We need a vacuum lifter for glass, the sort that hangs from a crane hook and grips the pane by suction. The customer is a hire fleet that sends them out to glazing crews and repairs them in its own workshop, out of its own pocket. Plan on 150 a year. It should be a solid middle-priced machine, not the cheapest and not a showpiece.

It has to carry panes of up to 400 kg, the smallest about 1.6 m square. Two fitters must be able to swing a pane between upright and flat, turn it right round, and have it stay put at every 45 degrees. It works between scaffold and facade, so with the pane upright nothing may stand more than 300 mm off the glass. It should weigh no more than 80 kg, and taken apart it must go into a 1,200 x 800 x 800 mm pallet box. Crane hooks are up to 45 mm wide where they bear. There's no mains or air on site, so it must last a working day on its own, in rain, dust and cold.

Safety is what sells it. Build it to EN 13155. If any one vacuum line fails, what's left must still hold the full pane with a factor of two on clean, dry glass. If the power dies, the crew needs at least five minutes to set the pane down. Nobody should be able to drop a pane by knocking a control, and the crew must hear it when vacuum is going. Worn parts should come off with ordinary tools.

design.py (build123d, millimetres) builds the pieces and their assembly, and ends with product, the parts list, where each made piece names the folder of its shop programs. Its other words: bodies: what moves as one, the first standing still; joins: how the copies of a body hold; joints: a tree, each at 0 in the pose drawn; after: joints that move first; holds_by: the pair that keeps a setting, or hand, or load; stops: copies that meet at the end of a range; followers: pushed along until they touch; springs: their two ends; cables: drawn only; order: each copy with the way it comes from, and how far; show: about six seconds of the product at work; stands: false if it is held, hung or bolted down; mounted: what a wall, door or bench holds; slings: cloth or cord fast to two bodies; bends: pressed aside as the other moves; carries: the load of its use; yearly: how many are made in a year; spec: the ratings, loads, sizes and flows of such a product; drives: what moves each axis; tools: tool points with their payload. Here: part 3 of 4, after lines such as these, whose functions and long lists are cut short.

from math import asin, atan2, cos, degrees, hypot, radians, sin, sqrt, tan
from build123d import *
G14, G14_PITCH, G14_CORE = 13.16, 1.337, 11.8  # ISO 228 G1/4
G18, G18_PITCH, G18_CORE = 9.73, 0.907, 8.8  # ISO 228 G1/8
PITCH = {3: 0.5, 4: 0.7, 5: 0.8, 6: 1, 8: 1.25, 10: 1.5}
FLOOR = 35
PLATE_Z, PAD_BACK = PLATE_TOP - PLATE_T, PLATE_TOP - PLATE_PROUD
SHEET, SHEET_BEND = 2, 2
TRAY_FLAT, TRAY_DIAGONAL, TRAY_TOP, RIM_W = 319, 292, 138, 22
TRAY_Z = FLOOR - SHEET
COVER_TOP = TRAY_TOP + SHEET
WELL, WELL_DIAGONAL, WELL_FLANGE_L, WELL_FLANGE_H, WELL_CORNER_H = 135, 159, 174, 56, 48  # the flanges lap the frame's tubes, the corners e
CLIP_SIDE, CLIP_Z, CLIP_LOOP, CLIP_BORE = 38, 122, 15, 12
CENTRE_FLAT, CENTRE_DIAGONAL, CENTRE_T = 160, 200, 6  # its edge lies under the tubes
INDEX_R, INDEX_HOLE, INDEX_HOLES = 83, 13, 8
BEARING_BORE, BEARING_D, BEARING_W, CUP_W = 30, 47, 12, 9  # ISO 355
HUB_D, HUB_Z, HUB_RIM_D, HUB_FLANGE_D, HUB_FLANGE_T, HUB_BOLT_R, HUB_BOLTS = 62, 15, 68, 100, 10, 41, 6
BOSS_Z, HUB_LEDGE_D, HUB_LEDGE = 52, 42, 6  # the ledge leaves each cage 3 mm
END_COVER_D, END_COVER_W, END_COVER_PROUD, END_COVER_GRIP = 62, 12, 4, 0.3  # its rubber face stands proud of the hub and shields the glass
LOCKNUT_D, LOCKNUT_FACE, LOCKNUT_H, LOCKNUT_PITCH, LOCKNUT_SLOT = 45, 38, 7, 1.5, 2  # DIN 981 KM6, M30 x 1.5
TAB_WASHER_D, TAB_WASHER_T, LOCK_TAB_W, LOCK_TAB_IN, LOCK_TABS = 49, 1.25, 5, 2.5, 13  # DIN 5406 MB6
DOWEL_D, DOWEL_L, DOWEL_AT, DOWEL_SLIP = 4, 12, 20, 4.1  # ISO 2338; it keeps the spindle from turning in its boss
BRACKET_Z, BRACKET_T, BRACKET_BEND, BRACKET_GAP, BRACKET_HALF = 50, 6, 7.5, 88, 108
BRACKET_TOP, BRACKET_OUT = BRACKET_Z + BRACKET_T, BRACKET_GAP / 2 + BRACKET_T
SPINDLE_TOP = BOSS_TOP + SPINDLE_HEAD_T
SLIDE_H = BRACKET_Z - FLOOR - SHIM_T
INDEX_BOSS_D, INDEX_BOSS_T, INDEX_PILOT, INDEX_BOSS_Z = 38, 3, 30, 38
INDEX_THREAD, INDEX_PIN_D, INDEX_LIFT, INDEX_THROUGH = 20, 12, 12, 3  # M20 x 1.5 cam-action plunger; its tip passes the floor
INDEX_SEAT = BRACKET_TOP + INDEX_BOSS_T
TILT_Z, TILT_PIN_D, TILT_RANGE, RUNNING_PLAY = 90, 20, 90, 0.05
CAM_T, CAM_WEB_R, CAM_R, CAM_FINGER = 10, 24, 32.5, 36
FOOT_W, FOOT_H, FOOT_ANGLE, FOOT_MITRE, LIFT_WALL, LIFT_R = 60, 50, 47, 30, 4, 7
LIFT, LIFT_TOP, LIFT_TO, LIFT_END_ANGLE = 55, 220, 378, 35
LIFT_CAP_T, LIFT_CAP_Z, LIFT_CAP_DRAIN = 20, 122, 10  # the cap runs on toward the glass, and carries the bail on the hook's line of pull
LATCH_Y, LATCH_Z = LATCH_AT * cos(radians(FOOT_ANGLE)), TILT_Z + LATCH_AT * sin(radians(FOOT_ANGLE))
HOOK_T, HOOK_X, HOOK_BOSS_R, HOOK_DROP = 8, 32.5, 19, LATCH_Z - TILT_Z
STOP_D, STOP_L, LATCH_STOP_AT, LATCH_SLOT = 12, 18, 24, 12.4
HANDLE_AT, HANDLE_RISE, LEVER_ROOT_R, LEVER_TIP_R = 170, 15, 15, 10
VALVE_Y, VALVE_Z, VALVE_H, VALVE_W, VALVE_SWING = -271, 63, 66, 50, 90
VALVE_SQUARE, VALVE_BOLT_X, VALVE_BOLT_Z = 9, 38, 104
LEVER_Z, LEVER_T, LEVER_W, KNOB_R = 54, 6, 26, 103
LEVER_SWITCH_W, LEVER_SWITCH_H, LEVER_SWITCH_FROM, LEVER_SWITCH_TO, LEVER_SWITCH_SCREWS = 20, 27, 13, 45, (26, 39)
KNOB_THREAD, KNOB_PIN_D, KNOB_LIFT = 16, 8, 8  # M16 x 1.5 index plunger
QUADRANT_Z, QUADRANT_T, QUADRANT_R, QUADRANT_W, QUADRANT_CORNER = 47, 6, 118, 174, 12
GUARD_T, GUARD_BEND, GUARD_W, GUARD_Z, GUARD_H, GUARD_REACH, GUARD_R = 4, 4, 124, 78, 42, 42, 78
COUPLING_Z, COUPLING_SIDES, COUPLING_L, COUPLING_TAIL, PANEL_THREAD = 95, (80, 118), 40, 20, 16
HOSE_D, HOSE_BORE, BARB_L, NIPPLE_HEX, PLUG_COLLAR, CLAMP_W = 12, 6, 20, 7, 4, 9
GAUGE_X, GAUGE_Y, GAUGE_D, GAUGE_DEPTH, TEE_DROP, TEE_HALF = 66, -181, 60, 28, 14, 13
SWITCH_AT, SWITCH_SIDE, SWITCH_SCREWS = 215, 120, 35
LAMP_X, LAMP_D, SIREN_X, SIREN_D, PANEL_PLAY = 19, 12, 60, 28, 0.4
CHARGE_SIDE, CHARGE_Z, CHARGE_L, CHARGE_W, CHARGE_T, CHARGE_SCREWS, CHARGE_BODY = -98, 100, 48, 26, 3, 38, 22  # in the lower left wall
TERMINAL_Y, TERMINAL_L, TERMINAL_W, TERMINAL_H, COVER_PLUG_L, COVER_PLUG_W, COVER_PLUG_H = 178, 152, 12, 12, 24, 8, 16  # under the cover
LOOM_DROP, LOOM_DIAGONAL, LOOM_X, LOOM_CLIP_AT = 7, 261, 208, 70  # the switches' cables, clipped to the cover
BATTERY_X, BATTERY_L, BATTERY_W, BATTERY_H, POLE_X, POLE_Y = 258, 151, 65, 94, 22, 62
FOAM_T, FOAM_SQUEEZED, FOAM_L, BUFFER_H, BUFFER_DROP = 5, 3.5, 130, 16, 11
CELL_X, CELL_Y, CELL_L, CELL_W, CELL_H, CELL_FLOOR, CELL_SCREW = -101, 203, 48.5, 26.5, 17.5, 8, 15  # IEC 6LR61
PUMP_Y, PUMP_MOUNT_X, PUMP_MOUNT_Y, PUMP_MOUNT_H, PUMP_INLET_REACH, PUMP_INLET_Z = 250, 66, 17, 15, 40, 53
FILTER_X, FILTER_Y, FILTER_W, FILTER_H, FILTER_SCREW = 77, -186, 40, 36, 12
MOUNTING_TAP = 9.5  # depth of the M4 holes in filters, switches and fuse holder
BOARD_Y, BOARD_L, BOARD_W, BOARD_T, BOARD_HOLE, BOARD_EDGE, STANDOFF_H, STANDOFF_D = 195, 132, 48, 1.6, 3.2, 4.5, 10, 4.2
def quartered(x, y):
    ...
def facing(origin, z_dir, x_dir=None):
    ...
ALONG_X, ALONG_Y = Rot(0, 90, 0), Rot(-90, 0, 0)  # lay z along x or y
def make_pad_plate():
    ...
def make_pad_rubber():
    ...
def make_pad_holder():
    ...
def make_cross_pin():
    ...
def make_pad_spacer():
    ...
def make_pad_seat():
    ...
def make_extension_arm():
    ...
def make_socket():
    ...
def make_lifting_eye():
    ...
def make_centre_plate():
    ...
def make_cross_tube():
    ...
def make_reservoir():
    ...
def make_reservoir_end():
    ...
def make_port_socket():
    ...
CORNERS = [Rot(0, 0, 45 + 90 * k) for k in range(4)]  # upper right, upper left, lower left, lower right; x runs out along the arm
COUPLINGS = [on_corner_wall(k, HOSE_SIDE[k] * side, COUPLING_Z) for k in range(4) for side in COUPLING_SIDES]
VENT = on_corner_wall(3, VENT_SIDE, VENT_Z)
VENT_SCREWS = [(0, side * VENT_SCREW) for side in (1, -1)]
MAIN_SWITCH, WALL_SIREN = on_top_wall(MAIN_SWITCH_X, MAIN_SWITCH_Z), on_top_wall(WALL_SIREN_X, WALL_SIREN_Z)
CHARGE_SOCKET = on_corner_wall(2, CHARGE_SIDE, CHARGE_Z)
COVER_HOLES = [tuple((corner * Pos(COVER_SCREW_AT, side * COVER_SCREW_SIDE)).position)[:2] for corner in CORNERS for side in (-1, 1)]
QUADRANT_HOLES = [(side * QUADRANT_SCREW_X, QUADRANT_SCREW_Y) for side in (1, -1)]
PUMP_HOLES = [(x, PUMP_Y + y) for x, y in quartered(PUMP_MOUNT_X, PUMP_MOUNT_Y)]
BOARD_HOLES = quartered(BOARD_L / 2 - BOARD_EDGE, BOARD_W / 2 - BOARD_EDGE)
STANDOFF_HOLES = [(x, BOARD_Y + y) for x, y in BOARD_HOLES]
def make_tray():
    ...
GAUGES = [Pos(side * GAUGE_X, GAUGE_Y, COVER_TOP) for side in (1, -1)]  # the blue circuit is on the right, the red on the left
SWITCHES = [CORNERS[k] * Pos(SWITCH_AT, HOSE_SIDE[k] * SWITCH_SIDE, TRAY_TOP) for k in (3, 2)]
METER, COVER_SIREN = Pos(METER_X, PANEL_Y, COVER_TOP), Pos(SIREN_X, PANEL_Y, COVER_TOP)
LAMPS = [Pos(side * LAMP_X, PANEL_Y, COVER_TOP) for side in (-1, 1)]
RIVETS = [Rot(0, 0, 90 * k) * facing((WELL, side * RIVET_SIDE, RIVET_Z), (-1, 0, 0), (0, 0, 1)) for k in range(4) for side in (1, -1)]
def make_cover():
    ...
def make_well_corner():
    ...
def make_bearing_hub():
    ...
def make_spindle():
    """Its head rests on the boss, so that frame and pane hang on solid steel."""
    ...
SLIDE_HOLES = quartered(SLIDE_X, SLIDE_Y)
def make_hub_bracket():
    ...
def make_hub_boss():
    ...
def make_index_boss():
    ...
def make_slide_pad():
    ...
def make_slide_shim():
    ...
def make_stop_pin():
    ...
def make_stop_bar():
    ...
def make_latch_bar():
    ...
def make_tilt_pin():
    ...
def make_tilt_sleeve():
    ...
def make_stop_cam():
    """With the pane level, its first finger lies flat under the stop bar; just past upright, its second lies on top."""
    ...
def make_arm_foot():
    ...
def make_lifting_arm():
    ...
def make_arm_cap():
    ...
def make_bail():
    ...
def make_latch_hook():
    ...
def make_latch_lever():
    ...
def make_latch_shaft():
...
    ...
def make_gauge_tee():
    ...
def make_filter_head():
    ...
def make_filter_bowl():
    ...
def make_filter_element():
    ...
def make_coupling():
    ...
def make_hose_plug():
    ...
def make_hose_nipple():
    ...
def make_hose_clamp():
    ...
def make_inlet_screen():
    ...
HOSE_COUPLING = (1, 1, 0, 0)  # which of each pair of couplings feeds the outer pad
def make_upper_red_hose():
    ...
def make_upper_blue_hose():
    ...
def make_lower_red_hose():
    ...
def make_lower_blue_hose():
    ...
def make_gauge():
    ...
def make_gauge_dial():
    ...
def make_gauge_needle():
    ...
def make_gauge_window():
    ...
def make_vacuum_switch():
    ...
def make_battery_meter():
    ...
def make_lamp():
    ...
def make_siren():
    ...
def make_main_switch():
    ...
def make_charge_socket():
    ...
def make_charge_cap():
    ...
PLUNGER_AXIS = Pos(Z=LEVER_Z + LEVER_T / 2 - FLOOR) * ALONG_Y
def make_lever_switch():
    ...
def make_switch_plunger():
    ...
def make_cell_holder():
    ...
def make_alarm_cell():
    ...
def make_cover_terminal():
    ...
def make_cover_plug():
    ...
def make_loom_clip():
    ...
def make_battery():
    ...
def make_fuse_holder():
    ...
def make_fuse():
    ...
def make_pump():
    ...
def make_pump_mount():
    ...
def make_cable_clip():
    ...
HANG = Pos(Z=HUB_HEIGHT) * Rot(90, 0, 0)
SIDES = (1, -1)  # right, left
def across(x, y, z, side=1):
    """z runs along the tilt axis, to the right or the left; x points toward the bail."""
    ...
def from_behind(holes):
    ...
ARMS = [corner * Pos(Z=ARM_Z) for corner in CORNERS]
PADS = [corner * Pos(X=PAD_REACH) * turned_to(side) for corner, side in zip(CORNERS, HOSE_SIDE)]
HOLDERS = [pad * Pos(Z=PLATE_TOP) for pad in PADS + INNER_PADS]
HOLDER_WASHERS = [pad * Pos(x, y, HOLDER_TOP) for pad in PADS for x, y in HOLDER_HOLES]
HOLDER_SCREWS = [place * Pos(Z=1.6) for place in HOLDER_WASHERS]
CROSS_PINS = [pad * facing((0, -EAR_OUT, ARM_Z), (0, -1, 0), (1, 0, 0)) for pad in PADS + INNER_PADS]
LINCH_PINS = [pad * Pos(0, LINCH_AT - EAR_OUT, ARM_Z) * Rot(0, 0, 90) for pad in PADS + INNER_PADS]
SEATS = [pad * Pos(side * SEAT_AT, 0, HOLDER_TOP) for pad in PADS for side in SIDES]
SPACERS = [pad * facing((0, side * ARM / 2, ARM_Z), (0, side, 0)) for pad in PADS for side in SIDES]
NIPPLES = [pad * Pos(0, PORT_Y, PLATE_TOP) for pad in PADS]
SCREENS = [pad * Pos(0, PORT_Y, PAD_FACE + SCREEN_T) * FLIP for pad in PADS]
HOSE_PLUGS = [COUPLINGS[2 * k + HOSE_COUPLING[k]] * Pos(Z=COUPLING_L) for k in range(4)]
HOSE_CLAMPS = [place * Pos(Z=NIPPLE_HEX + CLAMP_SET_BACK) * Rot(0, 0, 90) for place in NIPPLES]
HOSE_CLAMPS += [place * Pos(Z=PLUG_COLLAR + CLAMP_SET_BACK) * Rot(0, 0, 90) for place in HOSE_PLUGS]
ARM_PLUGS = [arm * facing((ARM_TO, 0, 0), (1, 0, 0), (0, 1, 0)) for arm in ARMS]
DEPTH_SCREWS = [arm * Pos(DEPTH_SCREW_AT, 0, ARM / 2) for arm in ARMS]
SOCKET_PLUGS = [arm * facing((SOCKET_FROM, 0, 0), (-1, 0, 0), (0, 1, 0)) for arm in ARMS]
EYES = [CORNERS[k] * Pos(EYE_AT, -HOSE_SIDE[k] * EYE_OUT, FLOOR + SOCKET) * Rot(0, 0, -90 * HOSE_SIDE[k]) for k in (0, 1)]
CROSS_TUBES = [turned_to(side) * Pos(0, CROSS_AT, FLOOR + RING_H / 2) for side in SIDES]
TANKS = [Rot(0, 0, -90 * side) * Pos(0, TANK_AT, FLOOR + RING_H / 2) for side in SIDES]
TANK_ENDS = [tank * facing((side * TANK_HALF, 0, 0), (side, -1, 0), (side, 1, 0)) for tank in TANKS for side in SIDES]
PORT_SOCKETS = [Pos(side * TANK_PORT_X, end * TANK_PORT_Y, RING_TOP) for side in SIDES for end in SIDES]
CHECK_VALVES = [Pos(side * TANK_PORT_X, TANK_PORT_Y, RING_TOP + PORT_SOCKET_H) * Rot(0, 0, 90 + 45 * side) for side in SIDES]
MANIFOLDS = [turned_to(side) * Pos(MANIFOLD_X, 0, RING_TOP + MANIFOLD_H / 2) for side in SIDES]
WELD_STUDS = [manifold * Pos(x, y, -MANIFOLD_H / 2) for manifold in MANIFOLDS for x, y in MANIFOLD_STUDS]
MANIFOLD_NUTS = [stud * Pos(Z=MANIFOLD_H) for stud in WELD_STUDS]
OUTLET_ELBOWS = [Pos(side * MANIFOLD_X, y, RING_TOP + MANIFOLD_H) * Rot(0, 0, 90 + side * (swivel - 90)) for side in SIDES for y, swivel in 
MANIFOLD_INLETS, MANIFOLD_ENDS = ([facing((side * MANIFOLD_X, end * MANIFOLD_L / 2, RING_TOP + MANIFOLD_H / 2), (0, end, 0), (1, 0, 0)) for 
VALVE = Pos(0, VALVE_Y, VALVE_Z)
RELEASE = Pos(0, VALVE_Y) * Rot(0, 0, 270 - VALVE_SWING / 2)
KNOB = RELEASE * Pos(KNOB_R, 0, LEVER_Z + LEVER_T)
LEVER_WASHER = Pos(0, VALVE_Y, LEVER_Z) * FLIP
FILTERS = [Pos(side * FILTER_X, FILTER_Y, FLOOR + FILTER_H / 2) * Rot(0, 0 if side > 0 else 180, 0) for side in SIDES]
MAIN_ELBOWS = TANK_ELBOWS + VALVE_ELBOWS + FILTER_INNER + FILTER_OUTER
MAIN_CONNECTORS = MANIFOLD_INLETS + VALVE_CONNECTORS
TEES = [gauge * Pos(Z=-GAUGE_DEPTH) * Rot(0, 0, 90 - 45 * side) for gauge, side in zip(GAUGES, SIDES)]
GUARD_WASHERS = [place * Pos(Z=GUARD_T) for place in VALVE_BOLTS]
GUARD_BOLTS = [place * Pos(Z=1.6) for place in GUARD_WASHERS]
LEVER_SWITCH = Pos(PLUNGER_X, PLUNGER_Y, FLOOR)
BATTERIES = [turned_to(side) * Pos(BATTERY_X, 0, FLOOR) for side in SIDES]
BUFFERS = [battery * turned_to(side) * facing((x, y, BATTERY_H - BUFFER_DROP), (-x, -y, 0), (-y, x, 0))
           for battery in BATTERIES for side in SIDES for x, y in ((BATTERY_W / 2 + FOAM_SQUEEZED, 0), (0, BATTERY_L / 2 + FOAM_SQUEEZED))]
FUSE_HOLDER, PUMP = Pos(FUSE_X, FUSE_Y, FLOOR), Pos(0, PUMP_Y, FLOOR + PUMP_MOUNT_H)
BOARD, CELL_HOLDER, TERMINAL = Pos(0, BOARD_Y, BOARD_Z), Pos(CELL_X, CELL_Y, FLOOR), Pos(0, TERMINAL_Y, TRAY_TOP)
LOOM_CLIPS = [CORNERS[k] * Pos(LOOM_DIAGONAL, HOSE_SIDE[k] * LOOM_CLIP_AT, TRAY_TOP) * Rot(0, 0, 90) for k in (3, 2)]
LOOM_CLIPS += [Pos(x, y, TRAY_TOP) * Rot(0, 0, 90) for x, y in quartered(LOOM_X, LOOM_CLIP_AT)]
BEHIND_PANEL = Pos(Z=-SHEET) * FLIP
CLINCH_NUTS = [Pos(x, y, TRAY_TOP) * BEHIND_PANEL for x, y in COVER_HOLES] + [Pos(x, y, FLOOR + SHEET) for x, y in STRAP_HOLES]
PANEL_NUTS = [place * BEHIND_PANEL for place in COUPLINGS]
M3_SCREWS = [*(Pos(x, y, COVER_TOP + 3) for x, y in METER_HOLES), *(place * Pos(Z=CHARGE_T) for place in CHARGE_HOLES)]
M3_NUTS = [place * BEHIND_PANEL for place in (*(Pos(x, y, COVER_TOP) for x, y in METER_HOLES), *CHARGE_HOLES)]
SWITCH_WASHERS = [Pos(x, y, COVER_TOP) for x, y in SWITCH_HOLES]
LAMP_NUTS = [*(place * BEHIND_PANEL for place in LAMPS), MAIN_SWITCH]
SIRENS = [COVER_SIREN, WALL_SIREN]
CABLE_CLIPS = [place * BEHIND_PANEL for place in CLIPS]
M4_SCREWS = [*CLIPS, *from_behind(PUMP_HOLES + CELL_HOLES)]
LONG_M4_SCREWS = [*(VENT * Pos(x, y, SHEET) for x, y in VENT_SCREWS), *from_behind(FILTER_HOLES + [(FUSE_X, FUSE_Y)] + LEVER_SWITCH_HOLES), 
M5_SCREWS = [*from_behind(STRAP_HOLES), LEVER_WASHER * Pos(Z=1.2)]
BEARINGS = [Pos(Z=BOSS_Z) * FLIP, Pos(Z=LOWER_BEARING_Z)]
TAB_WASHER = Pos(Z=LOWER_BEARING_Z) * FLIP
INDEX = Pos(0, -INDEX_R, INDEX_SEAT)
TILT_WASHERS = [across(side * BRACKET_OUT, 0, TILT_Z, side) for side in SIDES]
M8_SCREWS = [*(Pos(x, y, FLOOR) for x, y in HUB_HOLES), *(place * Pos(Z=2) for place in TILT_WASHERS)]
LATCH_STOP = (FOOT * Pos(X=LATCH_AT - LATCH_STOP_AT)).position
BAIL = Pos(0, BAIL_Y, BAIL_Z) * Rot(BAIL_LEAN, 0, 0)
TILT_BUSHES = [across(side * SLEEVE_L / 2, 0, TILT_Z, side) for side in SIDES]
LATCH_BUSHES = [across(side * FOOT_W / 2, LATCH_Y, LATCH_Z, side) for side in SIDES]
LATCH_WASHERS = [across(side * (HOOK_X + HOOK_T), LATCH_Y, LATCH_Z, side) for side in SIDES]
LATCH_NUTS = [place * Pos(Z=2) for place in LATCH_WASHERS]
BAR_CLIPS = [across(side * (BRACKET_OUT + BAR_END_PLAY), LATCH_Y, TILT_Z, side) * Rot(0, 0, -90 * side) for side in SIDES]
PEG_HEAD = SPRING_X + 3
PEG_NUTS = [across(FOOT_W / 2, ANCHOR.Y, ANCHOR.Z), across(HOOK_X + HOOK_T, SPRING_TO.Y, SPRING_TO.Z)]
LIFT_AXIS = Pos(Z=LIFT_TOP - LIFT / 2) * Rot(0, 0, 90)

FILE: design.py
LIFT_CAP = LIFT_AXIS * Pos(X=LIFT_TO + LIFT_CAP_T / 2 / cos(radians(LIFT_END_ANGLE))) * Rot(0, 90 - LIFT_END_ANGLE, 0)


def hung(piece, places):
    return [HANG * place * piece for place in places]


if __name__ == "__main__":
    assembly = Compound(children=[
        HANG * LIFT_AXIS * make_lifting_arm(),  # Lifting arm-1
        HANG * FOOT * make_arm_foot(),  # Arm foot-1
        HANG * LIFT_CAP * make_arm_cap(),  # Arm cap-1
        HANG * BAIL * make_bail(),  # Bail-1
        HANG * across(0, 0, TILT_Z) * make_tilt_sleeve(),  # Tilt sleeve-1
        *hung(make_stop_cam(), [across(x, 0, TILT_Z) for x in (FOOT_W / 2, -FOOT_W / 2 - CAM_T)]),  # Stop cam
        HANG * across(STOP_L - HOOK_X - HOOK_T, LATCH_STOP.Y, LATCH_STOP.Z, -1) * make_stop_pin(),  # Stop pin-1
        *hung(make_tilt_bush(), TILT_BUSHES),  # Tilt bush
        *hung(make_latch_bush(), LATCH_BUSHES),  # Latch bush
        HANG * across(0, LATCH_Y, LATCH_Z) * make_latch_shaft(),  # Latch shaft-1
        HANG * across(HOOK_X, LATCH_Y, LATCH_Z) * make_latch_lever(),  # Latch lever-1
        HANG * across(-HOOK_X - HOOK_T, LATCH_Y, LATCH_Z) * make_latch_hook(),  # Latch hook-1
        *hung(make_latch_washer(), LATCH_WASHERS),  # Latch washer
        *hung(make_latch_nut(), LATCH_NUTS),  # Latch nut
        HANG * across(HOOK_X + HOOK_T, LATCH_Y + HANDLE_AT, LATCH_Z + HANDLE_RISE) * make_latch_handle(),  # Latch handle-1
        HANG * across(PEG_HEAD, ANCHOR.Y, ANCHOR.Z) * make_anchor_screw(),  # Anchor screw-1
        HANG * across(PEG_HEAD, SPRING_TO.Y, SPRING_TO.Z) * make_peg_screw(),  # Peg screw-1
        *hung(make_peg_nut(), PEG_NUTS),  # Peg nut
        HANG * facing(SPRING_FROM + SPRING_WAY * 2.5, SPRING_WAY) * make_latch_spring(),  # Latch spring-1
        HANG * Pos(Z=BRACKET_Z) * make_hub_bracket(),  # Hub bracket-1
        HANG * Pos(Z=BRACKET_TOP) * make_hub_boss(),  # Hub boss-1
        HANG * Pos(0, -INDEX_R, BRACKET_TOP) * make_index_boss(),  # Index boss-1
        HANG * Pos(Z=TILT_Z) * make_stop_bar(),  # Stop bar-1
        HANG * INDEX * make_index_body(),  # Index body-1
        HANG * INDEX * make_index_pin(),  # Index pin-1
        *hung(make_slide_pad(), [Pos(x, y, FLOOR) for x, y in SLIDE_HOLES]),  # Slide pad
        *hung(make_slide_shim(), [Pos(x, y, FLOOR + SLIDE_H) for x, y in SLIDE_HOLES]),  # Slide shim
        *hung(make_slide_screw(), [Pos(x, y, BRACKET_TOP) for x, y in SLIDE_HOLES]),  # Slide screw
        HANG * across(0, 0, TILT_Z) * make_tilt_pin(),  # Tilt pin-1
        *hung(make_tilt_washer(), TILT_WASHERS),  # Tilt washer
        HANG * across(0, LATCH_Y, TILT_Z) * make_latch_bar(),  # Latch bar-1
        *hung(make_bar_clip(), BAR_CLIPS),  # Bar clip
        HANG * Pos(Z=BOSS_Z) * make_spindle(),  # Spindle-1
        HANG * Pos(DOWEL_AT, 0, SPINDLE_TOP - DOWEL_L) * make_dowel(),  # Dowel-1
        HANG * Pos(Z=SPINDLE_TOP) * make_grease_screw(),  # Grease screw-1
        *hung(make_bearing_cone(), BEARINGS),  # Bearing cone
        *hung(make_bearing_cup(), BEARINGS),  # Bearing cup
        HANG * TAB_WASHER * make_tab_washer(),  # Tab washer-1
        HANG * TAB_WASHER * Pos(Z=TAB_WASHER_T) * make_locknut(),  # Locknut-1
        HANG * Pos(Z=HUB_Z) * make_bearing_hub(),  # Bearing hub-1
        HANG * Pos(Z=HUB_Z - END_COVER_PROUD) * make_end_cover(),  # End cover-1
        HANG * Pos(Z=BRACKET_Z - V_RING_H + V_RING_PRESS) * make_v_ring(),  # V-ring-1
        *hung(make_m8_screw(), M8_SCREWS),  # M8 screw
        HANG * Pos(Z=TRAY_Z) * make_tray(),  # Tray-1
        HANG * Pos(Z=FLOOR - CENTRE_T) * make_centre_plate(),  # Centre plate-1
        *hung(make_cross_tube(), CROSS_TUBES),  # Cross tube
        *hung(make_reservoir(), TANKS),  # Reservoir
        *hung(make_reservoir_end(), TANK_ENDS),  # Reservoir end
        *hung(make_port_socket(), PORT_SOCKETS),  # Port socket
        *hung(make_weld_stud(), WELD_STUDS),  # Weld stud
        *hung(make_socket(), ARMS),  # Socket
        *hung(make_lifting_eye(), EYES),  # Lifting eye
        *hung(make_socket_plug(), SOCKET_PLUGS),  # Socket plug
        *hung(make_clinch_nut(), CLINCH_NUTS),  # Clinch nut
        HANG * Pos(Z=TRAY_TOP) * make_cover(),  # Cover-1
        *hung(make_well_corner(), [Rot(0, 0, 90 * k) * Pos(Z=COVER_TOP - WELL_CORNER_H) for k in range(4)]),  # Well corner
        *hung(make_rivet(), RIVETS),  # Rivet
        *hung(make_cover_screw(), [Pos(x, y, COVER_TOP) for x, y in COVER_HOLES]),  # Cover screw
        *hung(make_gauge(), GAUGES),  # Gauge
        *hung(make_gauge_dial(), GAUGES),  # Gauge dial
        *hung(make_gauge_needle(), GAUGES),  # Gauge needle
        *hung(make_gauge_window(), GAUGES),  # Gauge window
        *hung(make_gauge_nut(), [place * BEHIND_PANEL for place in GAUGES]),  # Gauge nut
        *hung(make_gauge_tee(), TEES),  # Gauge tee
        *hung(make_vacuum_switch(), SWITCHES),  # Vacuum switch
        *hung(make_switch_washer(), SWITCH_WASHERS),  # Switch washer
        HANG * TERMINAL * make_cover_terminal(),  # Cover terminal-1
        HANG * TERMINAL * make_cover_plug(),  # Cover plug-1
        *hung(make_loom_clip(), LOOM_CLIPS),  # Loom clip
        HANG * METER * make_battery_meter(),  # Battery meter-1
        *hung(make_meter_screw(), M3_SCREWS),  # Meter screw
        *hung(make_meter_nut(), M3_NUTS),  # Meter nut
        HANG * LAMPS[0] * make_lamp(),  # Green lamp-1
        HANG * LAMPS[1] * make_lamp(),  # Red lamp-1
        *hung(make_lamp_nut(), LAMP_NUTS),  # M12 nut
        *hung(make_siren(), SIRENS),  # Siren
        *hung(make_siren_nut(), [place * BEHIND_PANEL for place in SIRENS]),  # Siren nut
        HANG * MAIN_SWITCH * make_main_switch(),  # Main switch-1
        HANG * CHARGE_SOCKET * make_charge_socket(),  # Charge socket-1
        HANG * CHARGE_SOCKET * Pos(Z=CHARGE_T) * make_charge_cap(),  # Charge cap-1
        *hung(make_panel_nut(), PANEL_NUTS),  # Panel nut
        *hung(make_battery(), BATTERIES),  # Battery
        *hung(make_battery_foam(), [place * Pos(Z=BATTERY_H + FOAM_SQUEEZED - FOAM_T) for place in BATTERIES]),  # Battery foam
        *hung(make_battery_buffer(), BUFFERS),  # Battery buffer
        *hung(make_battery_strap(), BATTERIES),  # Battery strap
        HANG * FUSE_HOLDER * make_fuse_holder(),  # Fuse holder-1
        HANG * FUSE_HOLDER * make_fuse(),  # Fuse-1
        HANG * CELL_HOLDER * make_cell_holder(),  # Cell holder-1
        HANG * CELL_HOLDER * Pos(Z=CELL_FLOOR) * make_alarm_cell(),  # Alarm cell-1
        HANG * BOARD * make_relay_board(),  # Relay board-1
        *hung(make_standoff(), [Pos(x, y, TRAY_Z) for x, y in STANDOFF_HOLES]),  # Standoff
        *hung(make_board_screw(), [BOARD * Pos(x, y, BOARD_T) for x, y in BOARD_HOLES]),  # Board screw
        *hung(make_cable_clip(), CABLE_CLIPS),  # Cable clip
        *hung(make_m4_screw(), M4_SCREWS),  # M4 screw
        *hung(make_long_m4_screw(), LONG_M4_SCREWS),  # Long M4 screw
        *hung(make_m5_screw(), M5_SCREWS),  # M5 screw
        HANG * PUMP * make_pump(),  # Vacuum pump-1
        *hung(make_pump_mount(), [Pos(x, y, FLOOR) for x, y in PUMP_HOLES]),  # Pump mount
        *hung(make_check_valve(), CHECK_VALVES),  # Check valve
        HANG * VALVE * make_valve_body(),  # Valve body-1
        HANG * VALVE * make_valve_rotor(),  # Valve rotor-1
        HANG * RELEASE * Pos(Z=LEVER_Z) * make_valve_lever(),  # Valve lever-1
        HANG * LEVER_WASHER * make_lever_washer(),  # Lever washer-1
        HANG * LEVER_SWITCH * make_lever_switch(),  # Lever switch-1
        HANG * LEVER_SWITCH * PLUNGER_AXIS * make_switch_plunger(),  # Switch plunger-1
        HANG * KNOB * make_knob_body(),  # Knob body-1
        HANG * KNOB * make_knob(),  # Valve knob-1
        HANG * Pos(0, VALVE_Y, QUADRANT_Z) * make_quadrant(),  # Quadrant-1
        *hung(make_quadrant_post(), [Pos(x, y, FLOOR) for x, y in QUADRANT_HOLES]),  # Quadrant post
        *hung(make_long_m5_screw(), from_behind(QUADRANT_HOLES)),  # Long M5 screw
        HANG * Pos(0, -TRAY_FLAT, GUARD_Z) * make_valve_guard(),  # Valve guard-1
        *hung(make_guard_washer(), GUARD_WASHERS),  # Guard washer
        *hung(make_valve_bolt(), GUARD_BOLTS),  # Valve bolt
        HANG * VENT * make_vent_valve(),  # Vent valve-1
        HANG * VENT * make_vent_guard(),  # Vent guard-1
        *hung(make_filter_head(), FILTERS),  # Filter head
        *hung(make_filter_element(), [place * Rot(90, 0, 0) for place in FILTERS]),  # Filter element
        *hung(make_filter_bowl(), [place * Rot(90, 0, 0) for place in FILTERS]),  # Filter bowl
        *hung(make_manifold(), MANIFOLDS),  # Manifold
        *hung(make_manifold_nut(), MANIFOLD_NUTS),  # Manifold nut
        *hung(make_main_elbow(), MAIN_ELBOWS),  # Main elbow
        *hung(make_main_connector(), MAIN_CONNECTORS),  # Main connector
        *hung(make_branch_elbow(), OUTLET_ELBOWS),  # Branch elbow
        *hung(make_branch_connector(), MANIFOLD_ENDS),  # Branch connector
        *hung(make_coupling(), COUPLINGS),  # Coupling
        *hung(make_extension_arm(), ARMS),  # Extension arm
        *hung(make_arm_plug(), ARM_PLUGS),  # Arm plug
        *hung(make_depth_screw(), DEPTH_SCREWS),  # Depth screw
        *hung(make_pad_rubber(), PADS),  # Pad rubber
        *hung(make_pad_plate(), [pad * Pos(Z=PLATE_Z) for pad in PADS]),  # Pad plate
        *hung(make_pad_holder(), HOLDERS),  # Pad holder
        *hung(make_holder_washer(), HOLDER_WASHERS),  # Holder washer
        *hung(make_holder_screw(), HOLDER_SCREWS),  # Holder screw
        *hung(make_pad_seat(), SEATS),  # Pad seat
        *hung(make_pad_spacer(), SPACERS),  # Pad spacer
        *hung(make_cross_pin(), CROSS_PINS),  # Cross pin
        *hung(make_linch_pin(), LINCH_PINS),  # Linch pin
        *hung(make_linch_ring(), LINCH_PINS),  # Linch ring
        *hung(make_inlet_screen(), SCREENS),  # Inlet screen
        *hung(make_hose_nipple(), NIPPLES),  # Hose nipple
        *hung(make_hose_plug(), HOSE_PLUGS),  # Hose plug
        *hung(make_hose_clamp(), HOSE_CLAMPS),  # Hose clamp
        HANG * CORNERS[0] * make_upper_red_hose(),  # Upper red hose-1
        HANG * CORNERS[1] * make_upper_blue_hose(),  # Upper blue hose-1
        HANG * CORNERS[2] * make_lower_red_hose(),  # Lower red hose-1
        HANG * CORNERS[3] * make_lower_blue_hose(),  # Lower blue hose-1
    ])


# The product

def spot(*point):
    return [round(c, 3) for c in (HANG * Pos(*point)).position]

def way(*direction):
    return [round(c, 6) for c in (Rot(90, 0, 0) * Pos(Vector(*direction).normalized())).position]


def inside(place, z):
    return spot((place * Pos(Z=z)).position)


def axis_of(place, local=(0, 0, 1)):
    return (place * Pos(*local)).position - place.position


def copies(name, *numbers):
    return [f"{name}-{n}" for n in numbers]


def upto(name, last, first=1):
    return copies(name, *range(first, last + 1))


def put(names, direction=(0, 0, 1), travel=120):
    return {"put": [names] if isinstance(names, str) else names, "from": way(direction), "travel": travel}


def lead_in(names, *moves):
    """Several straight moves, from the copy's place outward."""
    return {"put": [names] if isinstance(names, str) else names, "path": [[round(c * Vector(move).length, 3) for c in way(move)] for move in moves]}


def fit(name, places, travel, *numbers, local=(0, 0, 1)):
    """Puts copies in along their own axes; those that come the same way share a step."""
    steps = {}
    for n in numbers or range(1, len(places) + 1):
        steps.setdefault(tuple(way(axis_of(places[n - 1], local))), []).append(f"{name}-{n}")
    return [{"put": names, "from": list(direction), "travel": travel} for direction, names in steps.items()]


def group(name, *steps):
    return {"group": name, "steps": list(steps)}


def copies_in(steps):
    return [name for step in steps for name in (copies_in(step["steps"]) if "group" in step else step["put"]) if not name.startswith("@")]


def thread(male, d, pitch, start, end, place=Pos()):
    return {"male": male, "d": d, "pitch": pitch, "from": list((place * Pos(Z=start)).position), "to": list((place * Pos(Z=end)).position)}


def made(name, material, finish, **more):
    return name, {"folder": name.lower().replace(" ", "_"), "material": material, "finish": finish, **more}


def bought(name, what, finish=None, material=None, grams=None, threads=None, **more):
    given = {"bought": what, "finish": finish, "material": material, "grams": grams, "threads": threads, **more}
    return name, {key: value for key, value in given.items() if value is not None}


S235, S355, DC01, ALLOY = "mild steel S235", "structural steel S355", "steel DC01", "alloy steel 42CrMo4"
ALU_SHEET, ALU_BAR, ACETAL = "aluminium 5052-H32", "aluminium 6061-T6", "acetal (POM)"
ORANGE, GREY, ZINC, BLACK, NICKEL = "#e8701a paint", "#b2bfc9 paint", "zinc steel", "black plastic", "nickel"  # RAL 2011 and RAL 9006
PIPE_MAIN, PIPE_BRANCH = [thread(True, G14, G14_PITCH, 0, -8)], [thread(True, G18, G18_PITCH, 0, -6)]
INDEX_UNIT, KNOB_UNIT = "cam-action index plunger with side lever, 12 mm pin, M20x1.5, spring-loaded", "index plunger with star knob, 8 mm pin, M16x1.5, spring-loaded"
VALVE_UNIT, GAUGE_UNIT, FILTER_UNIT = "rotary valve, 2 x 3/2-way, G1/4, for vacuum", "vacuum gauge 60 mm, -1 to 0 bar, G1/8 behind", "vacuum bowl filter G1/4, 40 micron"
BEARING_UNIT, HOSE_STOCK = "tapered roller bearing 32906, 30x47x12", "reinforced PVC vacuum hose 6 x 12"
LINCH_UNIT, LEVER_SWITCH_UNIT = "linch pin 4.5 x 32 with spring ring clip", "plunger limit switch, two changeover contacts, 24 V 1 A, IP67"

PIECES = dict([  # 42CrMo4 is used quenched and tempered as sold, at about 30 HRC, and never welded; the pad holders' S355 is the bending grade S355MC
    made("Lifting arm", S355, ZINC), made("Arm foot", S355, ZINC), made("Arm cap", S235, ZINC), made("Bail", S355, ZINC),
    made("Tilt sleeve", S355, ZINC), made("Stop cam", S355, ZINC), made("Stop pin", S355, ZINC), made("Stop bar", S355, ZINC),
    made("Latch shaft", ALLOY, ZINC), made("Latch lever", S355, ZINC), made("Latch hook", S355, ZINC), made("Latch spring", "stainless steel 304", "stainless steel"),
    made("Hub bracket", S235, ZINC), made("Hub boss", S355, ZINC), made("Index boss", S355, ZINC), made("Slide pad", ACETAL, "white plastic"), made("Slide shim", "stainless steel 304", "stainless steel"),
    made("Tilt pin", ALLOY, ZINC), made("Latch bar", ALLOY, ZINC), made("Spindle", ALLOY, ZINC), made("Bearing hub", "steel C45", ZINC),
    made("Tray", DC01, ORANGE), made("Centre plate", S355, ORANGE), made("Cross tube", S235, ORANGE), made("Reservoir", S235, ORANGE),
    made("Reservoir end", S235, ORANGE), made("Port socket", S235, ORANGE), made("Socket", S355, ORANGE), made("Lifting eye", S355, ORANGE),
    made("Cover", ALU_SHEET, GREY), made("Well corner", ALU_SHEET, GREY), made("Battery strap", DC01, ZINC), made("Battery foam", "foam", "black rubber"),
    made("Battery buffer", "foam", "black rubber"), made("Relay board", "FR4", "green plastic"), made("Manifold", ALU_BAR, "aluminium"),
    made("Valve lever", S235, ZINC), made("Quadrant", S235, ZINC), made("Quadrant post", ALU_BAR, "aluminium"), made("Valve guard", S235, ZINC), made("Vent guard", DC01, "blackened steel"),
    made("Extension arm", S355, ZINC), made("Pad rubber", "rubber EPDM", "#222927 rubber"), made("Pad plate", ALU_BAR, "#3f4845 paint"), made("Pad holder", S355, ZINC),
    made("Pad seat", "rubber EPDM", "black rubber"), made("Pad spacer", ACETAL, BLACK), made("Cross pin", "steel C45", ZINC),
    bought("Holder screw", "ISO4762 M8x18", ZINC), bought("Anchor screw", "ISO4762 M5x30", ZINC), bought("Peg screw", "ISO4762 M5x20", ZINC),
    bought("M8 screw", "ISO7380 M8x16", ZINC), bought("Long M5 screw", "ISO7380 M5x20", ZINC), bought("M5 screw", "ISO7380 M5x10", ZINC),
    bought("M4 screw", "ISO7380 M4x8", ZINC), bought("Long M4 screw", "ISO7380 M4x10", ZINC), bought("Slide screw", "ISO7380 M4x16", ZINC), bought("Depth screw", "ISO7380 M4x6", ZINC),
    bought("Cover screw", "ISO7045 M5x10", ZINC), bought("Meter screw", "ISO7045 M3x10", ZINC), bought("Board screw", "ISO7045 M3x6", ZINC),
    bought("Grease screw", "ISO10642 M8x12", ZINC), bought("Valve bolt", "ISO4017 M6x20", ZINC),
    bought("Holder washer", "ISO7089 M8", ZINC), bought("Latch washer", "ISO7089 M10", ZINC), bought("Switch washer", "ISO7089 M4", ZINC), bought("Guard washer", "ISO7089 M6", ZINC),
    bought("Tilt washer", "large washer ISO 7093 M8", ZINC, "steel"), bought("Lever washer", "large washer ISO 7093 M5", ZINC, "steel"),
    bought("Latch nut", "ISO7040 M10", ZINC), bought("Manifold nut", "ISO7040 M5", ZINC), bought("Peg nut", "ISO4032 M5", ZINC), bought("Meter nut", "ISO4032 M3", ZINC),
    bought("M12 nut", "panel nut M12x1", NICKEL, "brass", threads=[thread(False, LAMP_D, 1, 0, 4)]), bought("Clinch nut", "CLINCH M5", ZINC), bought("Standoff", "STANDOFF M3x10", ZINC),
    bought("Rivet", "RIVET 4x4", "aluminium"), bought("Bar clip", "DIN6799 12"), bought("Dowel", "ISO2338 4x12"),
    bought("Panel nut", "panel nut M16x1", NICKEL, "brass", threads=[thread(False, PANEL_THREAD, 1, 0, 5)]),
    bought("Siren nut", "panel nut M28x1.5", BLACK, "PA6", threads=[thread(False, SIREN_D, 1.5, 0, 5)]),
    bought("Gauge nut", "panel ring M60x1", BLACK, "PA6", threads=[thread(False, GAUGE_D, 1, 0, 6)]),
    bought("Weld stud", "weld stud ISO 13918 PT M5x35", "steel", S235, threads=[thread(True, 5, PITCH[5], 2, WELD_STUD_L)]),
    bought("Locknut", "shaft locknut DIN 981 KM6, M30x1.5", "steel", "steel", 43, [thread(False, BEARING_BORE, LOCKNUT_PITCH, 0, LOCKNUT_H)]),
    bought("Tab washer", "tab washer DIN 5406 MB6", "steel", "steel", 8),
    bought("Bearing cone", BEARING_UNIT, "steel", "bearing steel 100Cr6", 50), bought("Bearing cup", BEARING_UNIT, "steel", "bearing steel 100Cr6", 22),
    bought("End cover", "bore end cover EC 62x12, NBR", "black rubber", "rubber NBR", 25), bought("V-ring", "V-ring seal VA-60, NBR", "black rubber", "rubber NBR", 6),
    bought("Tilt bush", "flanged sintered bronze bush 20x24x20", "bronze", "sintered bronze"), bought("Latch bush", "flanged sintered bronze bush 14x18x14", "bronze", "sintered bronze"),
    bought("Latch handle", "cylindrical handle 21 x 52 with M8 stud", BLACK, "PA6", 30, [thread(True, 8, PITCH[8], 0, -HOOK_T)]),
    bought("Index body", INDEX_UNIT, ZINC, "steel", 95, [thread(True, INDEX_THREAD, 1.5, 0, INDEX_BOSS_Z - INDEX_SEAT)]), bought("Index pin", INDEX_UNIT, "blackened steel", "steel", 110),
    bought("Knob body", KNOB_UNIT, ZINC, "steel", 60, [thread(True, KNOB_THREAD, 1.5, 0, -LEVER_T)]), bought("Valve knob", KNOB_UNIT, BLACK, "steel", 35),
    bought("Socket plug", "ribbed tube plug 55 x 55", BLACK, "LDPE"), bought("Arm plug", "ribbed tube plug 45 x 45", "grey plastic", "LDPE"),
    bought("Linch pin", LINCH_UNIT, "brass", "steel", 7), bought("Linch ring", LINCH_UNIT, "brass", "spring steel", 2),
    bought("Gauge", GAUGE_UNIT, "stainless steel", "stainless steel 304", 130, [thread(True, GAUGE_D, 1, -1, -12), thread(True, G18, G18_PITCH, -GAUGE_DEPTH, -GAUGE_DEPTH - 8)]),
    bought("Gauge dial", GAUGE_UNIT, "white paint", "aluminium", 6), bought("Gauge needle", GAUGE_UNIT, "black paint", "aluminium", 1), bought("Gauge window", GAUGE_UNIT, "clear", "PC", 4),
    bought("Gauge tee", "push-in tee, G1/8 female, 6 mm tube", NICKEL, "brass", 20, [thread(False, G18, G18_PITCH, 0, -8)]),
    bought("Vacuum switch", "vacuum switch, 24 V 1 A, two contacts that close on vacuum: full at -0.73 bar (opens at -0.68), safe at -0.65 bar", BLACK, "PA6", 70, [thread(False, 4, PITCH[4], 0, -MOUNTING_TAP, Pos(X=side * SWITCH_SCREWS / 2)) for side in SIDES]),
    bought("Battery meter", "battery charge meter 24 V 0.5 W", BLACK, "ABS", 35),
    bought("Green lamp", "LED signal lamp 24 V 20 mA, green, M12", "#1c7a35 plastic", "PC", 8, [thread(True, LAMP_D, 1, 0, -14)]),
    bought("Red lamp", "LED signal lamp 24 V 20 mA, red, M12", "#a01822 plastic", "PC", 8, [thread(True, LAMP_D, 1, 0, -14)]),
    bought("Siren", "sealed panel siren 6 to 28 V, 20 mA, 95 dB, IP67", BLACK, "ABS", 25, [thread(True, SIREN_D, 1.5, 0, -12)]),
    bought("Main switch", "sealed toggle switch 24 V DC 15 A, M12, IP67", NICKEL, "PA6", 25, [thread(True, LAMP_D, 1, -SHEET, 8)]),
    bought("Charge socket", "keyed flange socket for the charger, 2 female contacts, 24 V 5 A", BLACK, "PA6", 18), bought("Charge cap", "sealing cap 16 mm", "grey rubber", "rubber EPDM", 2),
    bought("Lever switch", LEVER_SWITCH_UNIT, BLACK, "PA6", 30, [thread(False, 4, PITCH[4], 0, MOUNTING_TAP, Pos(Y=y)) for y in LEVER_SWITCH_SCREWS]),
    bought("Switch plunger", LEVER_SWITCH_UNIT, "stainless steel", "stainless steel 304", 4),
    bought("Cell holder", "holder for a 9 V block, with sprung contacts and leads", BLACK, "PA6", 15, [thread(False, 4, PITCH[4], 0, CELL_FLOOR, Pos(X=side * CELL_SCREW)) for side in SIDES]),
    bought("Alarm cell", "alkaline block battery 9 V, 6LR61", "#2a2c30 paint", "steel", 46),
    bought("Cover terminal", "self-adhesive spring terminal strip with keyed 10-pole socket, 24 V 2 A", "grey plastic", "PA6", 30),
    bought("Cover plug", "keyed 10-pole plug, 24 V 2 A", "grey plastic", "PA6", 5), bought("Loom clip", "self-adhesive cable clip 5 mm", BLACK, "PA6", 1),
    bought("Battery", "sealed lead battery 12 V 7 Ah", "#2a2c30 plastic", "ABS", 2100),
    bought("Fuse holder", "blade fuse holder 32 V 30 A", BLACK, "PA6", 15, [thread(False, 4, PITCH[4], 0, MOUNTING_TAP)]), bought("Fuse", "blade fuse 10 A 32 V", "#c0281e plastic", "PA6", 2),
    bought("Cable clip", "cable clip 12 mm with M4 insert", BLACK, "PA6", 2, [thread(False, 4, PITCH[4], 0, 7.5)]),
    bought("Vacuum pump", "twin-head diaphragm vacuum pump with motor, 24 V 60 W, 2 x 18 l/min, -0.85 bar", "aluminium", "aluminium", 1400,
           [thread(False, 4, PITCH[4], 0, 10, Pos(x, y)) for x, y in quartered(PUMP_MOUNT_X, PUMP_MOUNT_Y)]),
    bought("Pump mount", "rubber-metal mount 15 x 15, M4", "black rubber", "rubber NR", 7, [thread(False, 4, PITCH[4], 0, 7.5), thread(True, 4, PITCH[4], PUMP_MOUNT_H, PUMP_MOUNT_H + 8)]),
    bought("Check valve", "elbow check valve G1/4 with 50 micron inlet strainer, 8 mm tube", "brass", "brass", 45, PIPE_MAIN),
    bought("Valve body", VALVE_UNIT, "aluminium", "aluminium", 500, [thread(False, G14, G14_PITCH, 0, -9, mouth) for mouth in VALVE_MOUTHS]
           + [thread(False, 6, PITCH[6], 0, 14, Pos(side * VALVE_BOLT_X, VALVE_BACK, VALVE_BOLT_Z - VALVE_Z) * ALONG_Y) for side in SIDES]),
    bought("Valve rotor", VALVE_UNIT, "brass", "brass", 250, [thread(False, 5, PITCH[5], 0.2, 11, Pos(Z=LEVER_Z - VALVE_Z))]),
    bought("Vent valve", "push-button fast-vent valve 2/2 with bleed and silencer, 8 mm tube", NICKEL, "aluminium", 90, [thread(False, 4, PITCH[4], -SHEET, -10, Pos(*at)) for at in VENT_SCREWS]),
    bought("Filter head", FILTER_UNIT, BLACK, "PA6", 50, [thread(False, G14, G14_PITCH, FILTER_W / 2, FILTER_W / 2 - 9, Rot(0, 90 * side, 0)) for side in SIDES]
           + [thread(False, 4, PITCH[4], end * FILTER_H / 2, end * (FILTER_H / 2 - MOUNTING_TAP), Pos(X=side * FILTER_SCREW)) for side in SIDES for end in SIDES]),
    bought("Filter element", FILTER_UNIT, "white plastic", "HDPE", 3), bought("Filter bowl", FILTER_UNIT, "clear", "PC", 15),
    bought("Main elbow", "push-in swivel elbow G1/4, 8 mm tube", NICKEL, "brass", 22, PIPE_MAIN), bought("Branch elbow", "push-in swivel elbow G1/8, 6 mm tube", NICKEL, "brass", 12, PIPE_BRANCH),
    bought("Main connector", "push-in connector G1/4, 8 mm tube", NICKEL, "brass", 16, PIPE_MAIN), bought("Branch connector", "push-in connector G1/4, 6 mm tube", NICKEL, "brass", 16, PIPE_MAIN),
    bought("Coupling", "self-closing bulkhead quick coupling NW 5, M16x1, 6 mm tube", NICKEL, "brass", 70, [thread(True, PANEL_THREAD, 1, 0, -11)]),
    bought("Hose plug", "quick coupling plug NW 5 with 6 mm barb", NICKEL, "brass", 12),
    bought("Hose nipple", "hose nipple G1/4 with captive seal ring and 6 mm barb", NICKEL, "brass", 24, [thread(True, G14, G14_PITCH, 0, -9)]),
    bought("Hose clamp", "worm-drive hose clip DIN 3017, 10 to 16", "stainless steel", "stainless steel 304", 9),
    bought("Inlet screen", "stainless mesh disc 16 mm", "stainless steel", "stainless steel 304", 1),
    *(bought(name, HOSE_STOCK + colour, finish, "rubber", 45, tube=HOSE_D) for name, colour, finish in (
        ("Upper red hose", ", red", "#b8201c rubber"), ("Upper blue hose", ", blue", "#2f66cf rubber"), ("Lower red hose", ", red", "#b8201c rubber"), ("Lower blue hose", ", blue", "#2f66cf rubber"))),
])
HOSES = ["Upper red hose-1", "Upper blue hose-1", "Lower red hose-1", "Lower blue hose-1"]
PAD_NAMES = ["upper right pad", "upper left pad", "lower left pad", "lower right pad"]
BACK, RIGHT, LEFT = (0, 0, -1), (1, 0, 0), (-1, 0, 0)
OUTWARD = [axis_of(corner, RIGHT) for corner in CORNERS]


def tank_steps(k):
    ends = (2 * k + 1, 2 * k + 2)
    return [
        group(f"reservoir {k + 1}", put(f"Reservoir-{k + 1}"), *fit("Reservoir end", TANK_ENDS, 20, *ends), put(copies("Port socket", *ends), travel=20), put(copies("Weld stud", *ends), travel=20)),
        lead_in(f"@reservoir {k + 1}", (0, 0, 1), (-30 * SIDES[k], 0, 0), (0, 0, 110)),
    ]


FRAME_STEPS = [
    put("Tray-1"), put("Centre plate-1", BACK, 20), *tank_steps(0), *tank_steps(1), put(upto("Cross tube", 2)),
    *(put(f"Socket-{k + 1}", OUTWARD[k], 140) for k in range(4)), put(upto("Lifting eye", 2), travel=60),
    *(lead_in(upto("Clinch nut", 2 * k + 2, 2 * k + 1), (0, 0, -5), OUTWARD[k] * -30, (0, 0, 30)) for k in range(4)),
    put(upto("Standoff", 4), BACK, 15), *fit("Socket plug", SOCKET_PLUGS, 20),
    put("Bearing hub-1", BACK, 30), *fit("M8 screw", M8_SCREWS, 20, *range(1, 7)),
    put("Bearing cup-1", travel=30), put("Bearing cup-2", BACK, 30), put("V-ring-1", travel=20),
    *(lead_in(upto("Cable clip", 2 * k + 2, 2 * k + 1), OUTWARD[k] * -25, (0, 0, 40)) for k in range(4)), *fit("M4 screw", M4_SCREWS, 12, *range(1, 9)),
    *fit("Coupling", COUPLINGS, 30), *fit("Panel nut", PANEL_NUTS, 22),
    put("Charge socket-1", OUTWARD[2], 30), *fit("Meter screw", M3_SCREWS, 15, 3, 4), lead_in(copies("Meter nut", 3, 4), OUTWARD[2] * -30, (0, 0, 60)), put("Charge cap-1", OUTWARD[2], 10),
    put("Siren-2", (0, 1, 0), 30), put("Siren nut-2", (0, -1, 0), 28), lead_in("Main switch-1", (0, -45, 0), (0, 0, 60)), put("M12 nut-3", (0, 1, 0), 25),
    lead_in("Vent valve-1", OUTWARD[3] * -14, (0, 0, 20), OUTWARD[3] * -22, (0, 0, 60)), put("Vent guard-1", OUTWARD[3], 20), *fit("Long M4 screw", LONG_M4_SCREWS, 40, 1, 2),
    lead_in(upto("Quadrant post", 2), (0, 0, 1), (0, 15, 0), (0, 0, 110)), put("Quadrant-1", (0, -1, 0), 45), put(upto("Long M5 screw", 2), BACK, 25),
    group("valve", put(["Valve body-1", "Valve rotor-1"]), put("Valve lever-1", BACK, 15), put("Lever washer-1", BACK, 10), put("M5 screw-5", BACK, 15),
          *fit("Main connector", MAIN_CONNECTORS, 15, 3, 4, 5), *fit("Main elbow", MAIN_ELBOWS, 15, 3, 4)),
    lead_in("@valve", (40, 40, 0), (0, 0, 0.5), (0, 0, 0.1), (0, 32, 0), (0, 0, 100)),
    put("Valve guard-1", travel=70), *fit("Guard washer", GUARD_WASHERS, 10), *fit("Valve bolt", GUARD_BOLTS, 25), put(["Knob body-1", "Valve knob-1"], travel=90),
    lead_in(["Lever switch-1", "Switch plunger-1"], (0, 16, 0), (0, 0, 110)),
    *(step for k in (1, 2) for step in (
        group(f"filter {k}", put([f"Filter head-{k}", f"Filter element-{k}", f"Filter bowl-{k}"]), *fit("Main elbow", MAIN_ELBOWS, 15, 4 + k, 6 + k)), put(f"@filter {k}"),
        group(f"manifold {k}", put(f"Manifold-{k}"), *fit("Main connector", MAIN_CONNECTORS, 15, k), *fit("Branch connector", MANIFOLD_ENDS, 15, k), put(upto("Branch elbow", 4 * k, 4 * k - 3), travel=15)),
        put(f"@manifold {k}", travel=60))),
    put(upto("Manifold nut", 4), travel=30), put(upto("Check valve", 2), travel=60), put(upto("Main elbow", 2), travel=60),
    group("pump", put("Vacuum pump-1"), put(upto("Pump mount", 4), BACK, 15)), put("@pump"), put(["Fuse holder-1", "Cell holder-1"]), put([*upto("M4 screw", 14, 9), *upto("Long M4 screw", 9, 3)], BACK, 12),
    put("Relay board-1"), put(upto("Board screw", 4), travel=15),
    *(step for k in (1, 2) for step in (
        group(f"battery {k}", put(f"Battery strap-{k}"), put(copies("Clinch nut", *((9, 12), (10, 11))[k - 1]), travel=10), put(f"Battery foam-{k}", BACK, 100),
              *fit("Battery buffer", BUFFERS, 10, *range(4 * k - 3, 4 * k + 1)), put(f"Battery-{k}", BACK, 110)),
        put(f"@battery {k}"))),
    *fit("M5 screw", M5_SCREWS, 15, 1, 2, 3, 4), put(["Fuse-1", "Alarm cell-1"]),
    group("cover", put("Cover-1"), put(upto("Well corner", 4), BACK, 50), *fit("Rivet", RIVETS, 12),
          *(put([f"Gauge-{k}", f"Gauge dial-{k}", f"Gauge needle-{k}", f"Gauge window-{k}"], travel=45) for k in (1, 2)), put(upto("Gauge nut", 2), BACK, 45), put(upto("Gauge tee", 2), BACK, 20),
          put(upto("Vacuum switch", 2), BACK, 60), put(upto("Switch washer", 4), travel=10), put(upto("Long M4 screw", 13, 10), travel=12),
          put(["Cover terminal-1", *upto("Loom clip", 6)], BACK, 60), put("Cover plug-1", BACK, 20),
          put(["Battery meter-1", "Green lamp-1", "Red lamp-1", "Siren-1"], travel=40), put(upto("Meter screw", 2), travel=15), put([*upto("Meter nut", 2), *upto("M12 nut", 2), "Siren nut-1"], BACK, 40)),
    put("@cover", travel=60), put(upto("Cover screw", 8), travel=15),
]
LIFTING_ARM_STEPS = [
    put("Tilt sleeve-1"), put("Arm foot-1", axis_of(FOOT, RIGHT), 30), put("Stop cam-1", RIGHT, 20), put("Stop cam-2", LEFT, 20), put("Stop pin-1", LEFT, 15),
    put("Lifting arm-1", (0, 1, 0), 30), put("Arm cap-1", axis_of(LIFT_CAP), 15), put("Bail-1", axis_of(BAIL, (0, 1, 0)), 60),
    *fit("Tilt bush", TILT_BUSHES, 25), *fit("Latch bush", LATCH_BUSHES, 15), put("Peg nut-1", RIGHT, 10), put("Anchor screw-1", RIGHT, 30),
    put("Latch shaft-1", RIGHT, 100), put("Latch hook-1", LEFT, 30), put("Latch lever-1", RIGHT, 35), *fit("Latch washer", LATCH_WASHERS, 25), *fit("Latch nut", LATCH_NUTS, 25),
    put("Latch handle-1", RIGHT, 15), put("Peg nut-2", RIGHT, 10), put("Peg screw-1", RIGHT, 20), put("Latch spring-1", RIGHT, 20),
]
HUB_STEPS = [
    put("Hub bracket-1"), put(["Hub boss-1", "Index boss-1"], travel=70), put("Stop bar-1", travel=40),
    put(upto("Slide shim", 4), BACK, 10), put(upto("Slide pad", 4), BACK, 10), put(upto("Slide screw", 4), travel=25),
    put("Spindle-1", travel=100), put("Dowel-1", travel=60), put("Grease screw-1", travel=60), put("Bearing cone-1", BACK, 40), put(["Index body-1", "Index pin-1"], travel=70),
]
PINNING_STEPS = [
    put("Tilt pin-1", RIGHT, 110), *fit("Tilt washer", TILT_WASHERS, 10), *fit("M8 screw", M8_SCREWS, 20, 7, 8),
    put("Latch bar-1", LEFT, 115), put(upto("Bar clip", 2), travel=25),
]


def pad_steps(k):
    n, four = k + 1, range(4 * k + 1, 4 * k + 5)
    return [  # the rubber is moulded onto the plate, not pushed on
        put(f"Pad plate-{n}"), put(f"Pad rubber-{n}", BACK, 30), put(f"Inlet screen-{n}", BACK, 15), put(f"Hose nipple-{n}", travel=15), put(f"Pad holder-{n}", travel=15),
        put(copies("Holder washer", *four), travel=10), put(copies("Holder screw", *four), travel=25), put(copies("Pad seat", 2 * n - 1, 2 * n), travel=60),
    ]


def arm_steps(k):
    n = k + 1
    return [
        group(f"arm {n}", put(f"Extension arm-{n}"), *fit("Arm plug", ARM_PLUGS, 20, n), *fit("Depth screw", DEPTH_SCREWS, 10, n)), put(f"@arm {n}", OUTWARD[k], 210),
        put(f"Pad holder-{n + 4}", BACK, 60), *fit("Cross pin", CROSS_PINS, 90, n + 4), put(f"Linch pin-{n + 4}", travel=40), *fit("Linch ring", LINCH_PINS, 20, n + 4, local=RIGHT),
        group(f"pad {n}", *pad_steps(k)), put(f"@pad {n}", BACK, 60), put(copies("Pad spacer", 2 * n - 1, 2 * n), travel=40),
        *fit("Cross pin", CROSS_PINS, 90, n), put(f"Linch pin-{n}", travel=40), *fit("Linch ring", LINCH_PINS, 20, n, local=RIGHT),
        *fit("Hose plug", HOSE_PLUGS, 20, n), *fit("Hose clamp", HOSE_CLAMPS, 25, n, n + 4), put(HOSES[k], travel=40),
    ]


# Threadlocker goes on the screws of tilt pin, hub, slide pads, holders and valve lever, and on both plungers and the latch's handle.
# The upper cone is pressed onto the spindle by its own ring. The lower one slides on last; the nut sets the play, and a tab is bent into its slot.
# For service the arm is tilted level and the cover raised 200 mm on its loops; its plug and both gauge tubes are pulled, and it lifts off.
# The tilt pin draws out with the frame turned an eighth.
# Each weldment is coated or plated before the rest is fitted to it; linch rings and hose clamps are shut once in place
ORDER = [
    *FRAME_STEPS,
    group("hub", *HUB_STEPS, group("lifting arm", *LIFTING_ARM_STEPS), put("@lifting arm", travel=70), *PINNING_STEPS), put("@hub", travel=150),
    put("Bearing cone-2", BACK, 25), put("Tab washer-1", BACK, 15), put("Locknut-1", BACK, 15), put("End cover-1", BACK, 15),
    *(step for k in range(4) for step in arm_steps(k)),
]

BODIES = {
    "latch": ["Latch shaft-1", "Latch lever-1", "Latch hook-1", "Latch handle-1", "Peg screw-1", "Peg nut-2", *upto("Latch washer", 2), *upto("Latch nut", 2)],
    "index pin": ["Index pin-1"],
    "valve lever": ["Valve rotor-1", "Valve lever-1", "Lever washer-1", "M5 screw-5", "Knob body-1"],
    "valve knob": ["Valve knob-1"],
    "switch plunger": ["Switch plunger-1"],
    **{PAD_NAMES[k]: copies_in(pad_steps(k)) for k in range(4)},
}


def rest_of(names):
    return [name for name in names if not any(name in body for body in BODIES.values())]


BODIES["hub"] = rest_of([*copies_in(HUB_STEPS + PINNING_STEPS), "Bearing cone-2", "Tab washer-1", "Locknut-1"])
BODIES = {"lifting arm": rest_of(copies_in(LIFTING_ARM_STEPS)), **BODIES}
BODIES["frame"] = rest_of(copies_in(ORDER))

WELDS = [  # MAG fillet welds, airtight round the reservoirs; the cap's and the bail's are laid all round and crack-tested, and the studs are arc-welded
    ("Arm foot-1", "Tilt sleeve-1"), ("Lifting arm-1", "Arm foot-1"), ("Arm cap-1", "Lifting arm-1"), ("Bail-1", "Arm cap-1"), ("Stop pin-1", "Arm foot-1"),
    *((cam, "Tilt sleeve-1") for cam in upto("Stop cam", 2)), *((piece, "Hub bracket-1") for piece in ("Hub boss-1", "Index boss-1", "Stop bar-1")),
    ("Centre plate-1", "Tray-1"), *((tube, "Centre plate-1") for tube in upto("Reservoir", 2) + upto("Cross tube", 2) + upto("Socket", 4)),
    *((socket, "Tray-1") for socket in upto("Socket", 4)), *zip(upto("Lifting eye", 2), upto("Socket", 2)),
    *zip(upto("Socket", 4), copies("Cross tube", 1, 1, 2, 2)), *zip(upto("Socket", 4), copies("Reservoir end", 2, 3, 4, 1)),
    *(pair for name in ("Reservoir end", "Port socket", "Weld stud") for pair in zip(upto(name, 4), copies("Reservoir", 1, 1, 2, 2))),
]
PRESSED = [
    *((bush, "Tilt sleeve-1") for bush in upto("Tilt bush", 2)), *((bush, "Arm foot-1") for bush in upto("Latch bush", 2)),
    *((piece, "Bearing hub-1") for piece in (*upto("Bearing cup", 2), "End cover-1", "V-ring-1")), *((piece, "Spindle-1") for piece in ("Hub boss-1", "Bearing cone-1", "Dowel-1")),
    # Nuts and standoffs are clinched: the sheet flows into their undercuts
    *((piece, "Tray-1") for piece in upto("Clinch nut", 8) + upto("Standoff", 4)), *zip(upto("Clinch nut", 12, 9), copies("Battery strap", 1, 2, 2, 1)),
    *zip(upto("Socket plug", 4), upto("Socket", 4)), *zip(upto("Arm plug", 4), upto("Extension arm", 4)), *zip(upto("Inlet screen", 4), upto("Pad rubber", 4)), ("Fuse-1", "Fuse holder-1"),
    ("Alarm cell-1", "Cell holder-1"), ("Cover plug-1", "Cover terminal-1"), ("Charge cap-1", "Charge socket-1"),
    # Each gauge comes closed, and its needle turns with the vacuum
    *((f"Gauge {part}-{n}", f"Gauge-{n}") for part in ("dial", "window") for n in (1, 2)), *zip(upto("Gauge needle", 2), upto("Gauge dial", 2)),
]
JOINS = [
    *([a, b, "weld"] for a, b in WELDS), *([a, b, "press"] for a, b in PRESSED), *([f"Pad rubber-{n}", f"Pad plate-{n}", "overmould"] for n in range(1, 5)),
    *([f"Pad seat-{n + 1}", f"Pad holder-{n // 2 + 1}", "glue"] for n in range(8)),
    *([f"Battery foam-{n}", f"Battery strap-{n}", "glue"] for n in (1, 2)), *([f"Battery buffer-{n + 1}", f"Battery strap-{n // 4 + 1}", "glue"] for n in range(8)),
    *([piece, "Cover-1", "glue"] for piece in ("Cover terminal-1", *upto("Loom clip", 6))),
    # A linch pin lies loose in its hole; its ring is hinged in its head and springs shut over the cross pin's tip
    *([f"Linch pin-{n}", f"Cross pin-{n}", "clamp"] for n in range(1, 9)), *([f"Linch ring-{n}", f"Linch pin-{n}", "linked"] for n in range(1, 9)),
    # A plug is latched and sealed in its coupling, and comes out when the sleeve is drawn back
    *([f"Hose plug-{k + 1}", f"Coupling-{2 * k + HOSE_COUPLING[k] + 1}", "press"] for k in range(4)),
    *([HOSES[k], f"Hose plug-{k + 1}", "press"] for k in range(4)), *([f"Hose clamp-{n + 1}", HOSES[n % 4], "clamp"] for n in range(8)),
]


# Tubes and wires under the cover

BEND_RADIUS, TUBE_GRIP, CLIP_RUN = 3.1, 10, 18  # in diameters; into a push-in fitting; straight on each side of a clip
POWER_WIRE, SIGNAL_WIRE, SWITCH_CABLE, COVER_CABLE = 2.6, 1.4, 4, 6  # 1 mm2, 0.25 mm2, 4 x 0.25 or 2 x 0.5 mm2, 10 x 0.14 mm2
CLIP_LANES = {"switch": (0, -3.4), "charge": (0, 3.4), "link": (3.6, 0), "supply": (-3.6, 0)}
LOOM_Z = TRAY_TOP - LOOM_DROP
LOOM = [(LOOM_X, LOOM_X - LOOM_DIAGONAL * sqrt(2), LOOM_Z), (LOOM_X, 2 * LOOM_CLIP_AT, LOOM_Z), (LOOM_X + 2 * LOOM_CLIP_AT - TERMINAL_Y, TERMINAL_Y, LOOM_Z)]


def clipped(k, lane, *sides):
    """The straight run through both clips of one corner wall."""
    out, up = CLIP_LANES[lane]
    return [tuple((CORNERS[k] * Pos(TRAY_DIAGONAL - SHEET - CLIP_LOOP + out, side * (CLIP_SIDE + CLIP_RUN), CLIP_Z + up)).position) for side in sides]
